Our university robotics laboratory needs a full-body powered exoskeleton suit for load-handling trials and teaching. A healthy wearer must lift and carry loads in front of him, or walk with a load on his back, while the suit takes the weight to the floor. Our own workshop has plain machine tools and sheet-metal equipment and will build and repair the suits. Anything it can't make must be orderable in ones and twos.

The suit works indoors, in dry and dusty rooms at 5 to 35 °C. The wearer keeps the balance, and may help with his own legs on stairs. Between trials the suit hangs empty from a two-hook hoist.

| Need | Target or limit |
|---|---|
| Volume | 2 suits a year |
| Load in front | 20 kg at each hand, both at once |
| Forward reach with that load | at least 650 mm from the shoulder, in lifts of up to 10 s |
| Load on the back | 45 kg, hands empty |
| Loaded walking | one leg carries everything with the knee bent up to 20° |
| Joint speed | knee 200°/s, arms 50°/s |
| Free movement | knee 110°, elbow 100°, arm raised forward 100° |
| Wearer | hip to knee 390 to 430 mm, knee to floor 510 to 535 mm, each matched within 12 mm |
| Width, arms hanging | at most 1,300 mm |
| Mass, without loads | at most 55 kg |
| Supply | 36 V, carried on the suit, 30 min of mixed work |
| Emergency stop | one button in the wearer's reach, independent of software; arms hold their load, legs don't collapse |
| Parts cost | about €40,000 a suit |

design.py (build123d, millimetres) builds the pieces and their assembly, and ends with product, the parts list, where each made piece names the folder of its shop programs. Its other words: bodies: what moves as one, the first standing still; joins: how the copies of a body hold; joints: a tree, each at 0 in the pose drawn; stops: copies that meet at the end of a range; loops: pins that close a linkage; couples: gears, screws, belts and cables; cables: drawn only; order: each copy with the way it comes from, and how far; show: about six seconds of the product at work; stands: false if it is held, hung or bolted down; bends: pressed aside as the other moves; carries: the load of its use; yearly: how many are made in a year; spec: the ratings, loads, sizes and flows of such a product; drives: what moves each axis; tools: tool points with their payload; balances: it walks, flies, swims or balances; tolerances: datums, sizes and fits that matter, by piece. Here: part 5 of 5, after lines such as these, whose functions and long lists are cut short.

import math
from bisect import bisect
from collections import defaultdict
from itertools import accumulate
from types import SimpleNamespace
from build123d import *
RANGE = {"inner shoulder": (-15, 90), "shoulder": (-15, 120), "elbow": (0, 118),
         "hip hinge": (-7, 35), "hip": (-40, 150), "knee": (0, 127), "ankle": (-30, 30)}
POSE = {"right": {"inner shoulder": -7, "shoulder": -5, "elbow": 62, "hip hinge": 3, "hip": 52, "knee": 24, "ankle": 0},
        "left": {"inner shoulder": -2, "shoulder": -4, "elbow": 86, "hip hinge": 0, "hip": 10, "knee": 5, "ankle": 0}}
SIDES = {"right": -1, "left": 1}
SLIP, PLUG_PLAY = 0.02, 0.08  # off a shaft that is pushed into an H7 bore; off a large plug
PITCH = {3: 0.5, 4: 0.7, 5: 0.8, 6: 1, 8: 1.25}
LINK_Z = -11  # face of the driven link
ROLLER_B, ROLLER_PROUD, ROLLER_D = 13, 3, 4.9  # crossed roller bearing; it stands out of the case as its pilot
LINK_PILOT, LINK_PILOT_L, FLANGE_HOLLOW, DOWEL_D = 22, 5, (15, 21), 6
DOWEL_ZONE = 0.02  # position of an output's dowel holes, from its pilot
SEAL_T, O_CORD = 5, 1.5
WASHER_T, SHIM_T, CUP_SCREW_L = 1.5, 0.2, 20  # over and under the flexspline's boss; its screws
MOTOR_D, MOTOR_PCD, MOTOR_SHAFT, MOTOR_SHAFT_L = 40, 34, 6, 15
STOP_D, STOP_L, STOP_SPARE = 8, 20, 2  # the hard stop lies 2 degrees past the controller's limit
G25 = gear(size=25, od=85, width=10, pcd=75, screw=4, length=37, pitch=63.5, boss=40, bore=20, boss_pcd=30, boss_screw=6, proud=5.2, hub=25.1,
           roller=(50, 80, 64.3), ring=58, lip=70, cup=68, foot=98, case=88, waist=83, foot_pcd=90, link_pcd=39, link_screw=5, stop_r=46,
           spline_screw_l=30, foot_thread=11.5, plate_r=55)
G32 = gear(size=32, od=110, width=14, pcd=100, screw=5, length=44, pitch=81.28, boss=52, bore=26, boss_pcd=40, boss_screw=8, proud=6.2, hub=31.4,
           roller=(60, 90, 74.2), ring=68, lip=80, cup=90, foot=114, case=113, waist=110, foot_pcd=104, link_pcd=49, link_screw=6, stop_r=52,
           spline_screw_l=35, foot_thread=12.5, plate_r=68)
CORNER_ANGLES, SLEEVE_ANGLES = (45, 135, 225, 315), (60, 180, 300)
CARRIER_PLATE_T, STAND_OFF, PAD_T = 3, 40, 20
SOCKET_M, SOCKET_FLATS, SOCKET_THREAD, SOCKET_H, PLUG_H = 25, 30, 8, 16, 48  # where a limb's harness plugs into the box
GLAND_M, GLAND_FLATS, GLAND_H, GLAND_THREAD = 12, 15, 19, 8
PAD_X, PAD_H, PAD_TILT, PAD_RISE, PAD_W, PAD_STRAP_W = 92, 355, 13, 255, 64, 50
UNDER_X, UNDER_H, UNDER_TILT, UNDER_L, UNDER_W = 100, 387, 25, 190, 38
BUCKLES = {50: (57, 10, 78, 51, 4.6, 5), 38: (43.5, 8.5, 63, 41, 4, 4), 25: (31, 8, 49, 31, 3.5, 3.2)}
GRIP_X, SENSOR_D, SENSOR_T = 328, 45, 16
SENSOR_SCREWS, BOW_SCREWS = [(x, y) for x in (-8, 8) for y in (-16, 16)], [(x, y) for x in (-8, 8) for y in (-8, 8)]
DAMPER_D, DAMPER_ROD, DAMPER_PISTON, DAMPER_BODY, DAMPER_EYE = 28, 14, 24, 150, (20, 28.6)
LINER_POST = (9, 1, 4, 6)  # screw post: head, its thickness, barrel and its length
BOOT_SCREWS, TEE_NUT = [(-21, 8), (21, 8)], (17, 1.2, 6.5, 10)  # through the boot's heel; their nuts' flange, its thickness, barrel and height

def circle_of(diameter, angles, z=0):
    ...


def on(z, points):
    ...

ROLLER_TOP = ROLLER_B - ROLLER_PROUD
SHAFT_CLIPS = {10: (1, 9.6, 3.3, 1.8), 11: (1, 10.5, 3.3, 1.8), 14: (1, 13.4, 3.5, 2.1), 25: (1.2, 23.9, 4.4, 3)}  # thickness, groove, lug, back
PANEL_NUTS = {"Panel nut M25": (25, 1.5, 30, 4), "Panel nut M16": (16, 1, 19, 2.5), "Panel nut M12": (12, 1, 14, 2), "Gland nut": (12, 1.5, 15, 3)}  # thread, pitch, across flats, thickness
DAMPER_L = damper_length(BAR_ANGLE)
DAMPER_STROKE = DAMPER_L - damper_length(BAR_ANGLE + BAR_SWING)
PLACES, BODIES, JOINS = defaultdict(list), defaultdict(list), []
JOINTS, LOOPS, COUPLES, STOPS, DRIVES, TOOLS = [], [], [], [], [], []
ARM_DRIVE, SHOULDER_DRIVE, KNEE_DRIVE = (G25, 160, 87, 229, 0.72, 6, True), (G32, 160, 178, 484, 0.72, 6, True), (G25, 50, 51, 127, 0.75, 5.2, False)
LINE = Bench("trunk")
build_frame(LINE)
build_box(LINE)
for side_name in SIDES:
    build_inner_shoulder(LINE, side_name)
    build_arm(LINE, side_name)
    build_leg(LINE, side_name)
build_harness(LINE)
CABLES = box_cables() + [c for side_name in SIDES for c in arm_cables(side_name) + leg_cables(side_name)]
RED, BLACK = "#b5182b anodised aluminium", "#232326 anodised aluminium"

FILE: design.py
MADE = {
    ("aluminium 7075-T6", RED): "Shoulder disc, Shoulder bracket, Upper-arm link, Forearm link, Hand guard, Thigh block",
    ("aluminium 6061-T6", RED): "Load bar",
    ("aluminium 6061-T6", "#d8321e anodised aluminium"): "Motor sleeve",
    ("aluminium 5052-H32", RED): "Grip bow",
    ("aluminium 7075-T6", BLACK): "Shoulder beam, Spine plate, Upright, Hip block left, Hip block right, Hip plate left, Hip plate right, Hip hub, Thigh bar, Upper knee plate left, Upper knee plate right, "
                                  "Lower knee plate, Calf block, Heel block, Strut clamp, Strut packing, Sole plate, Thigh cuff left, Thigh cuff right, Calf cuff left, Calf cuff right",
    ("aluminium 6061-T6", BLACK): "Eye block, Shelf bracket, Handle, Harness plate",
    ("aluminium 7075-T6", "aluminium"): "Case 25, Case 32, Motor adapter 25, Motor adapter 32, Output flange 25, Output flange 32, Output ring 25, Output ring 32",
    ("aluminium 5052-H32", BLACK): "Shelf deck, Box tray, Box lid",
    ("aluminium 5052-H32", "aluminium"): "Battery strap",
    ("alloy steel 42CrMo4", "steel"): "Input shaft 25, Input shaft 32, Input spacer",
    ("alloy steel 42CrMo4", "blackened steel"): "Hip stub, Hinge pin, Pivot pin",
    ("stainless steel 304", "stainless steel"): "Cup washer 25, Cup washer 32",
    ("structural steel S355", "#f2e33a paint"): "Load hook",
    ("spring steel", "blackened steel"): "Ankle strut",
    ("PA12", "black plastic"): "Shoulder housing left, Shoulder housing right, Housing front left, Housing front right, Bracket dish, Shoulder drum, Upper-arm shell, Forearm shell, "
                               "Elbow cap, Knee shell, Shank shell left, Shank shell right, Shin guard left, Shin guard right, Ankle cuff",
    ("PC", "black plastic"): "Board shield, Slot cover, Knee cover",
    ("fabric", "black fabric"): "Waist belt, Belly strap, Chest strap, Underarm strap, Strap tail, Shoulder strap, Thigh strap, Calf strap, Sensor strap",
    ("foam", "black foam"): "Back pad, Hip pad, Shoulder pad, Thigh liner, Calf liner",
    ("rubber", "black rubber"): "Tread",
    ("FR4", "green"): "Driver board, Grip board, Main board",
}


def unit(title, finish, grams=None, **words):
    return {"bought": title, "finish": finish, **({"grams": grams} if grams else {}), **words}


def thread(male, d, start, end, pitch=None):
    return {"male": male, "d": d, "pitch": pitch or PITCH[d], "from": list(start), "to": list(end)}


def holes(m, points, depth):
    return [thread(False, m, p, (p[0], p[1], p[2] + depth)) for p in points]


def dowel(d, length):
    return unit(f"hardened dowel pin {d} m6 x {length}, steel, ISO 8734", "steel", material="hardened steel, 60 HRC")

def bought():
    """Cap screws are class 12.9. Every screw in metal goes in with locking compound, which also seals the holes that open into a gear's grease."""
    out = {}
    for name in PLACES:
        kind, _, size = name.rpartition(" ")
        standard = {"Cap screw": "ISO4762", "Button screw": "ISO7380", "Set screw": "ISO4026", "Clinch nut": "CLINCH"}.get(kind)
        if standard:
            out[name] = {"bought": f"{standard} {size}"}
        elif kind == "Dowel":
            out[name] = dowel(*size.split("x"))
    for name, number in (("Pilot", 686), ("Input", 6901), ("Hip", 6005)):
        out.update({f"{name} bearing {ring_name} ring": {"bought": f"BEARING {number}"} for ring_name in ("inner", "outer")})
    for (g, ratio, rated, *_), grams in ((ARM_DRIVE, (210, 84, 126)), (KNEE_DRIVE, (210, 84, 126)), (SHOULDER_DRIVE, (445, 178, 267))):
        title = f"strain wave reducer, high-torque cup set {g.size}, {ratio} to 1, {rated} N m" + ", bore 11" * (g is G32)
        out.update({f"{name} {g.size}x{ratio}": unit(title, "steel", w) for name, w in zip(("Circular spline", "Flexspline", "Wave generator"), grams)})
    for g, rating, grams in ((G25, 20.9, (157, 113)), (G32, 24.3, (173, 127))):
        title = f"crossed roller bearing {g.roller[0]} x {g.roller[1]} x {ROLLER_B}, split outer ring, {rating} kN"
        out.update({f"Crossed roller {g.roller[0]} {name} ring": unit(title, "steel", w) for name, w in zip(("outer", "inner"), grams)})
        out[f"Lip seal {g.ring}"] = unit(f"rotary shaft seal {g.ring} x {g.lip} x {SEAL_T}, NBR", "black rubber", material="rubber NBR")
        out[f"Bearing shim {g.roller[1]}"] = unit(f"precision shim ring {g.lip} x {g.roller[1]}, from a graded set 0.1 to 0.4 thick", "steel", material="spring steel")
        out[f"Friction shim {g.size}"] = unit(f"diamond-coated friction shim for a strain wave cup set {g.size}, {SHIM_T} thick", "grey steel", material="steel C45")
        out[f"O-ring {g.size}"] = {"bought": f"ORING {g.od - 3}x{O_CORD}"}
    for d, (t, groove, _, _) in SHAFT_CLIPS.items():
        out[f"Shaft circlip {d}"] = unit(f"shaft circlip DIN 471 {d} x {t}, groove {groove} x {t + 0.1:.1f}", "blackened steel", material="spring steel", flexible=True)
    for width in BUCKLES:
        out.update({f"Buckle {width} {half}": unit(f"side-release buckle with ladder lock, for {width} mm webbing, acetal", "black plastic", material="acetal (POM)") for half in ("plug", "socket")})
    for width in (PAD_STRAP_W, UNDER_W):
        out[f"Strap adjuster {width}"] = unit(f"ladder lock for {width} mm webbing, acetal", "black plastic", material="acetal (POM)")
    for name, (d, pitch, flats, t) in PANEL_NUTS.items():
        out[name] = unit(f"thin panel nut M{d}x{pitch}, hexagon {flats}, {t} thick, brass", "nickel", material="brass C360", threads=[thread(False, d, (0, 0, 0), (0, 0, t), pitch)])
    motor, braked = (f"brushless servo motor 40 mm, 36 V 200 W, 0.2 N m, with planetary head {drive[5]} to 1, battery-free multi-turn absolute encoder (SSI)"
                     + " and power-off brake 0.4 N m, 24 V" * drive[6] for drive in (KNEE_DRIVE, ARM_DRIVE))
    face = holes(3, circle_of(MOTOR_PCD, CORNER_ANGLES), 7)
    stop = "emergency stop station 44 x 44 x 60, with button, 40 mm head, twist release, 2 NC"
    damper = f"gas spring damper with eyes {DAMPER_ROD}/{DAMPER_D}, stroke {DAMPER_STROKE:.0f}, length {DAMPER_L:.0f}, 2500 N, damped and cushioned at both ends"
    coupling = (SOCKET_M - 1, (0, 0, 5), (0, 0, SOCKET_H), 1.5)
    return out | {
        "Gear motor": unit(motor, "black paint", 520, threads=face), "Motor shaft": unit(motor, "steel", 8), "Encoder": unit(motor, "black plastic", 15),
        "Braked gear motor": unit(braked, "black paint", 520, threads=face), "Braked motor shaft": unit(braked, "steel", 8),
        "Brake": unit(braked, "steel", 60), "Brake encoder": unit(braked, "black plastic", 15),
        "Key": unit("parallel key DIN6885 A 4 x 4 x 10, steel C45", "steel", material="steel C45"),
        "Stop pin": dowel(STOP_D, STOP_L),
        "Bore circlip 24": unit("bore circlip DIN 472 24 x 1.2, groove 25.2 x 1.3", "blackened steel", material="spring steel", flexible=True),
        "Hinge bush": unit("flanged composite bush 14 x 16 x 12, flange 22", "bronze", 6),
        "Pivot bush": unit("flanged composite bush 10 x 12 x 5, flange 18", "bronze", 3),
        "Insert M4": {"bought": "INSERT M4x8"}, "Brace nut": {"bought": "ISO4035 M5"}, "Standoff": {"bought": "STANDOFF M3x8"}, "Brace washer": {"bought": "NYLON M6"},
        "Brace screw": unit("shoulder screw 6 x 7, M5, 12.9", "blackened steel", 5, threads=[thread(True, 5, (0, 0, 0), (0, 0, -8))]),
        "Strap washer": unit("large or penny washer ISO7093 M4, 12 x 1, zinc steel", "zinc steel", material="mild steel S235"),
        "Board spacer": unit("aluminium round spacer M3 x 6, plain, outside 6", "aluminium", material="aluminium 6061-T6"),
        "Harness spacer": unit(f"aluminium hexagon standoff M5 x {STAND_OFF}, male and female", "aluminium", material="aluminium 6061-T6",
                               threads=[thread(True, 5, (0, 0, 0), (0, 0, -8)), *holes(5, [(0, 0, STAND_OFF)], -12)]),
        "Strap tape": unit("sew-on hook-and-loop tape 25 x 50, both halves", "black fabric", material="fabric"),
        "Damper tube": unit(damper, "black paint", 260), "Damper rod": unit(damper, "chrome", 170),
        "Force sensor": unit("six-axis force and torque sensor 45 mm, 300 N, 10 N m, strain gauge bridges", "aluminium", 90,
                             threads=holes(4, on(0, SENSOR_SCREWS), 8) + holes(4, on(SENSOR_T, BOW_SCREWS), -8)),
        "Rubber grip": unit("rubber grip sleeve 32 x 100, for a 26 mm bar", "black rubber", material="rubber"),
        "Enabling switch": unit("three-position enabling switch 60 mm (off, on, off), with a second contact that opens when it is pressed right in, 48 V 0.5 A, self-adhesive, with two 2-core cables", "black plastic", 6),
        "Muscle sensor": unit("muscle pressure sensor, 18 mm button, 50 N, 5 V", "black plastic", 6),
        "Heel switch": unit("insole pressure pad switch 30 x 3, 24 V 0.1 A, with 2-core cable", "black plastic", 4),
        "Boot": unit("work boot, size 43, nubuck", "#b08d48 leather", 620, material="leather"),
        "Tee nut": unit("tee nut M5 x 10, four prongs, steel", "zinc steel", 3, material="mild steel S235", threads=holes(5, [(0, 0, TEE_NUT[1])], -TEE_NUT[3])),
        "Screw post": unit("screw post (sleeve nut) M3, barrel 4 x 6, flat head 9, brass", "nickel", material="brass C360", threads=holes(3, [(0, 0, -LINER_POST[3])], LINER_POST[3])),
        "Lifting eye": unit("eye bolt M6, 75 kg, steel C15E, zinc-plated", "zinc steel", 45, threads=[thread(True, 6, (0, 0, 0), (0, 0, -13))]),
        "Battery": unit("lithium-ion battery pack 36 V 6 Ah, 40 A, with protection board and thermistor", "blue plastic", 1100),
        "Contactor": unit("DC contactor 48 V 50 A, coil 36 V 3 W", "black plastic", 110),
        "Fuse holder": unit("fuse holder, three ways, with blade fuses 40 A, 5 A and 3 A, 58 V", "black plastic", 40),
        "Braking resistor": unit("braking resistor 10 ohm 50 W, aluminium housed", "gold", 35),
        "Power block": unit("two-pole distribution block 48 V 60 A, with a 15 A mini blade fuse in each of its seven branches", "grey plastic", 75),
        "Knee relay": unit("flange-mounted power relay, 4 changeover contacts 12 A, 20 A peak, coil 36 V 1.5 W", "black plastic", 75),
        "Stop button body": unit(stop, "yellow plastic", 80), "Stop button head": unit(stop, "red plastic", 14),
        "Main switch": unit("toggle switch M12, on-off, DPST, 10 A 250 V", "nickel", 28, threads=[thread(True, 12, (0, 0, 0), (0, 0, 12), 1)]),
        "Charge socket": unit("circular connector GX16, 3 pins, panel socket, 5 A", "nickel", 12, threads=[thread(True, 16, (0, 0, 0), (0, 0, 11.5), 1)]),
        "Charge cap": unit("dust cap for circular connector GX16", "black plastic", 2, threads=[thread(False, 16, (0, 0, 0), (0, 0, 6.5), 1)]),
        "Harness socket": unit("hybrid circular connector, panel socket M25, 6 contacts 20 A and 18 contacts 2 A, keyed, plastic shell", "black plastic", 18,
                               threads=[thread(True, SOCKET_M, (0, 0, 0), (0, 0, -SOCKET_THREAD), 1.5), thread(True, *coupling)]),
        "Harness plug": unit("hybrid circular connector, cable plug with cord grip, 6 contacts 20 A and 18 contacts 2 A, keyed, plastic shell", "black plastic", 26, threads=[thread(False, *coupling)]),
        "Cable gland": unit("cable gland M12 x 1.5, nylon", "black plastic", 4, material="PA6", threads=[thread(True, GLAND_M, (0, 0, 0), (0, 0, -GLAND_THREAD), 1.5)]),
        "Cable bush": unit("flanged plain bush 12 x 14 x 11, flange 20, plastic", "dark grey plastic", material="PA6"),
        "Battery pad": unit("self-adhesive foam strip 160 x 40 x 3", "black foam", material="foam"),
        "Cable clip": unit("nylon cable clamp for 10 mm, M4", "black plastic", material="PA6", flexible=True),
    }


def dowelled(g, face, pilot):
    """An output's pilot and its two dowels go in at once, so their holes lie within a close zone. face, pilot: a point on each datum."""
    return {"datums": [face, pilot], "features": [{"at": [0, s * g.link_pcd / 2, 5], "position": DOWEL_ZONE} for s in (-1, 1)]}


TOLERANCES = {f"Output flange {g.size}": dowelled(g, [g.ring / 2 - 2, 0, ROLLER_TOP], [(LINK_PILOT - SLIP) / 2, 0, LINK_Z]) for g in (G25, G32)}
TOLERANCES |= {name: dowelled(g, [LINK_PILOT / 2 + 2, 0, 0], [LINK_PILOT / 2, 0, 5]) for name, g in (("Shoulder disc", G25), ("Shoulder bracket", G32), ("Forearm link", G25), ("Lower knee plate", G25))}


def pose(**sides):
    """Joint values from each side's angles, which count from standing straight with hanging arms."""
    return {f"{side} {name}": a - POSE[side][name] for side, angles in sides.items()
            for name, a in zip(("inner shoulder", "shoulder", "elbow", "hip hinge", "hip", "knee"), angles)}


SHOW = [{"move": pose(right=(2, 35, 20, 0, 16, 10), left=(2, 35, 20, 2, 30, 45)), "seconds": 1.3},
        {"move": pose(right=(4, 30, 85, 0, 8, 4), left=(4, 30, 85, 6, 55, 75)) | {"right thigh spring": 4}, "seconds": 1.3},
        {"move": pose(right=(8, 85, 40, 6, 55, 75), left=(8, 85, 40, 0, 18, 14)) | {"right thigh spring": 0}, "seconds": 1.4},
        {"move": pose(right=(48, 45, 60, 0, 36, 25), left=(48, 45, 60, 0, 10, 6)), "seconds": 1.3},
        {"move": pose(**{side: [POSE[side][name] for name in RANGE] for side in SIDES}), "seconds": 1.2}]

product = {
    "name": "Full-body powered exoskeleton",
    "yearly": 2,
    "pieces": {name: {"folder": name.lower().replace(" ", "_").replace("-", "_"), "material": material, "finish": finish}
               for (material, finish), names in MADE.items() for name in names.split(", ")} | bought(),
    "tolerances": TOLERANCES,
    "bodies": dict(BODIES),
    "joins": JOINS,
    "joints": JOINTS,
    "loops": LOOPS,
    "couples": COUPLES,
    "stops": STOPS,
    "bends": [["Strap tail-1", "Thigh cuff right-1"]],
    # At full reach a loaded shoulder needs 160 N m, more than its rated 124 but less than its peak of 311,
    # so it lifts for seconds, and the brake (380 N m at the joint) holds.
    # A straight leg stands on its stop, just over centre, and needs no power. With 860 N on one leg (the suit and both hooks' loads) the knee needs 15 N m at 5 degrees,
    # 53 at the 18 of a stride and its peak at 30. Bent further, as on a stair, it gives its peak and the wearer's thigh the rest. A full shelf is for walking with empty hooks.
    "drives": DRIVES,
    "tools": TOOLS,
    "balances": True,  # it walks, but it is the wearer who balances
    "stands": False,  # hips and ankles have no drives: the wearer holds it upright, and without him it hangs by its two eyes
    # Rails. Pack: 36 V lithium-ion, 40 A peak; charged through the capped socket, the 5 A fuse and the pack's own protection board, 3 A.
    #   Drive rail: 36 V, 40 A, through the 40 A fuse and the contactor to the power block, where each branch has a 15 A fuse for its 1.5 mm2 cores: one for each arm,
    #     each driver in the box and the chopper. A driver takes 6 A, 16 A at peak; the controller keeps a branch under 15 A and their sum under 40 A.
    #   Logic rail: 36 V, 1.5 A, through the 3 A fuse and the main switch to the main board, which makes 12 V, 5 V and 3.3 V; 12 V runs in the bus cables, and feeds the grip boards.
    #   Enable lines: 36 V from the logic rail, a core of each bus cable; 1 A for the arms, 0.2 A for the legs. They alone feed the drivers' processors and gate drives, and the brakes.
    # Motors. Each has a driver board and one hybrid lead for its phases, Hall sensors, encoder and brake; the driver chops its enable line to 24 V for the brake.
    #   Shoulder and elbow: the two drivers in that upper arm, fed by the arm's power cable and bus cable. Inner shoulders and knees: the four drivers in the box.
    #   Each encoder counts whole turns without power, so that every driven joint knows its angle when it is switched on. Its clock and data are RS-422, in two screened pairs.
    # Each limb's cables end in one plug, on the box's top (arm and inner shoulder) or bottom (leg).
    # Sensors. Force sensor and enabling switch: the grip board of that forearm, on the arm's CAN bus. Muscle sensor and heel switch: the main board, by their own leads.
    # Stop circuit. One contact of the stop button at the wearer's waist cuts both enable lines: the bridges are dead and the arm brakes close, whatever the processors, the rail or the contactor do.
    #   Its other contact drops the contactor. The rail is charged through a PTC resistor before the contactor closes, and a pulse of the chopper then shows a welded one.
    #   The second contact of each enabling switch, which opens when he clenches it, drops a relay that cuts the arms' line only: the knees go on carrying him.
    #   The knee relay hangs on the legs' line. After a stop or a loss of power its rest contacts short both knee motors, which then brake without locking:
    #   under 860 N a knee gives 17 degrees a second in a stride and 28 at 30 degrees, so that the load comes down slowly.
    # Braking resistor: the main board's chopper puts it across the drive rail.
    "cables": CABLES,
    "order": LINE.steps,
    "carries": [{"on": ["Load hook-1"], "newtons": 196}, {"on": ["Load hook-2"], "newtons": 196}, {"on": ["Shelf deck-1"], "newtons": 441}],
    "show": SHOW,
    "spec": {"grams": 42000, "volts": 36},
}
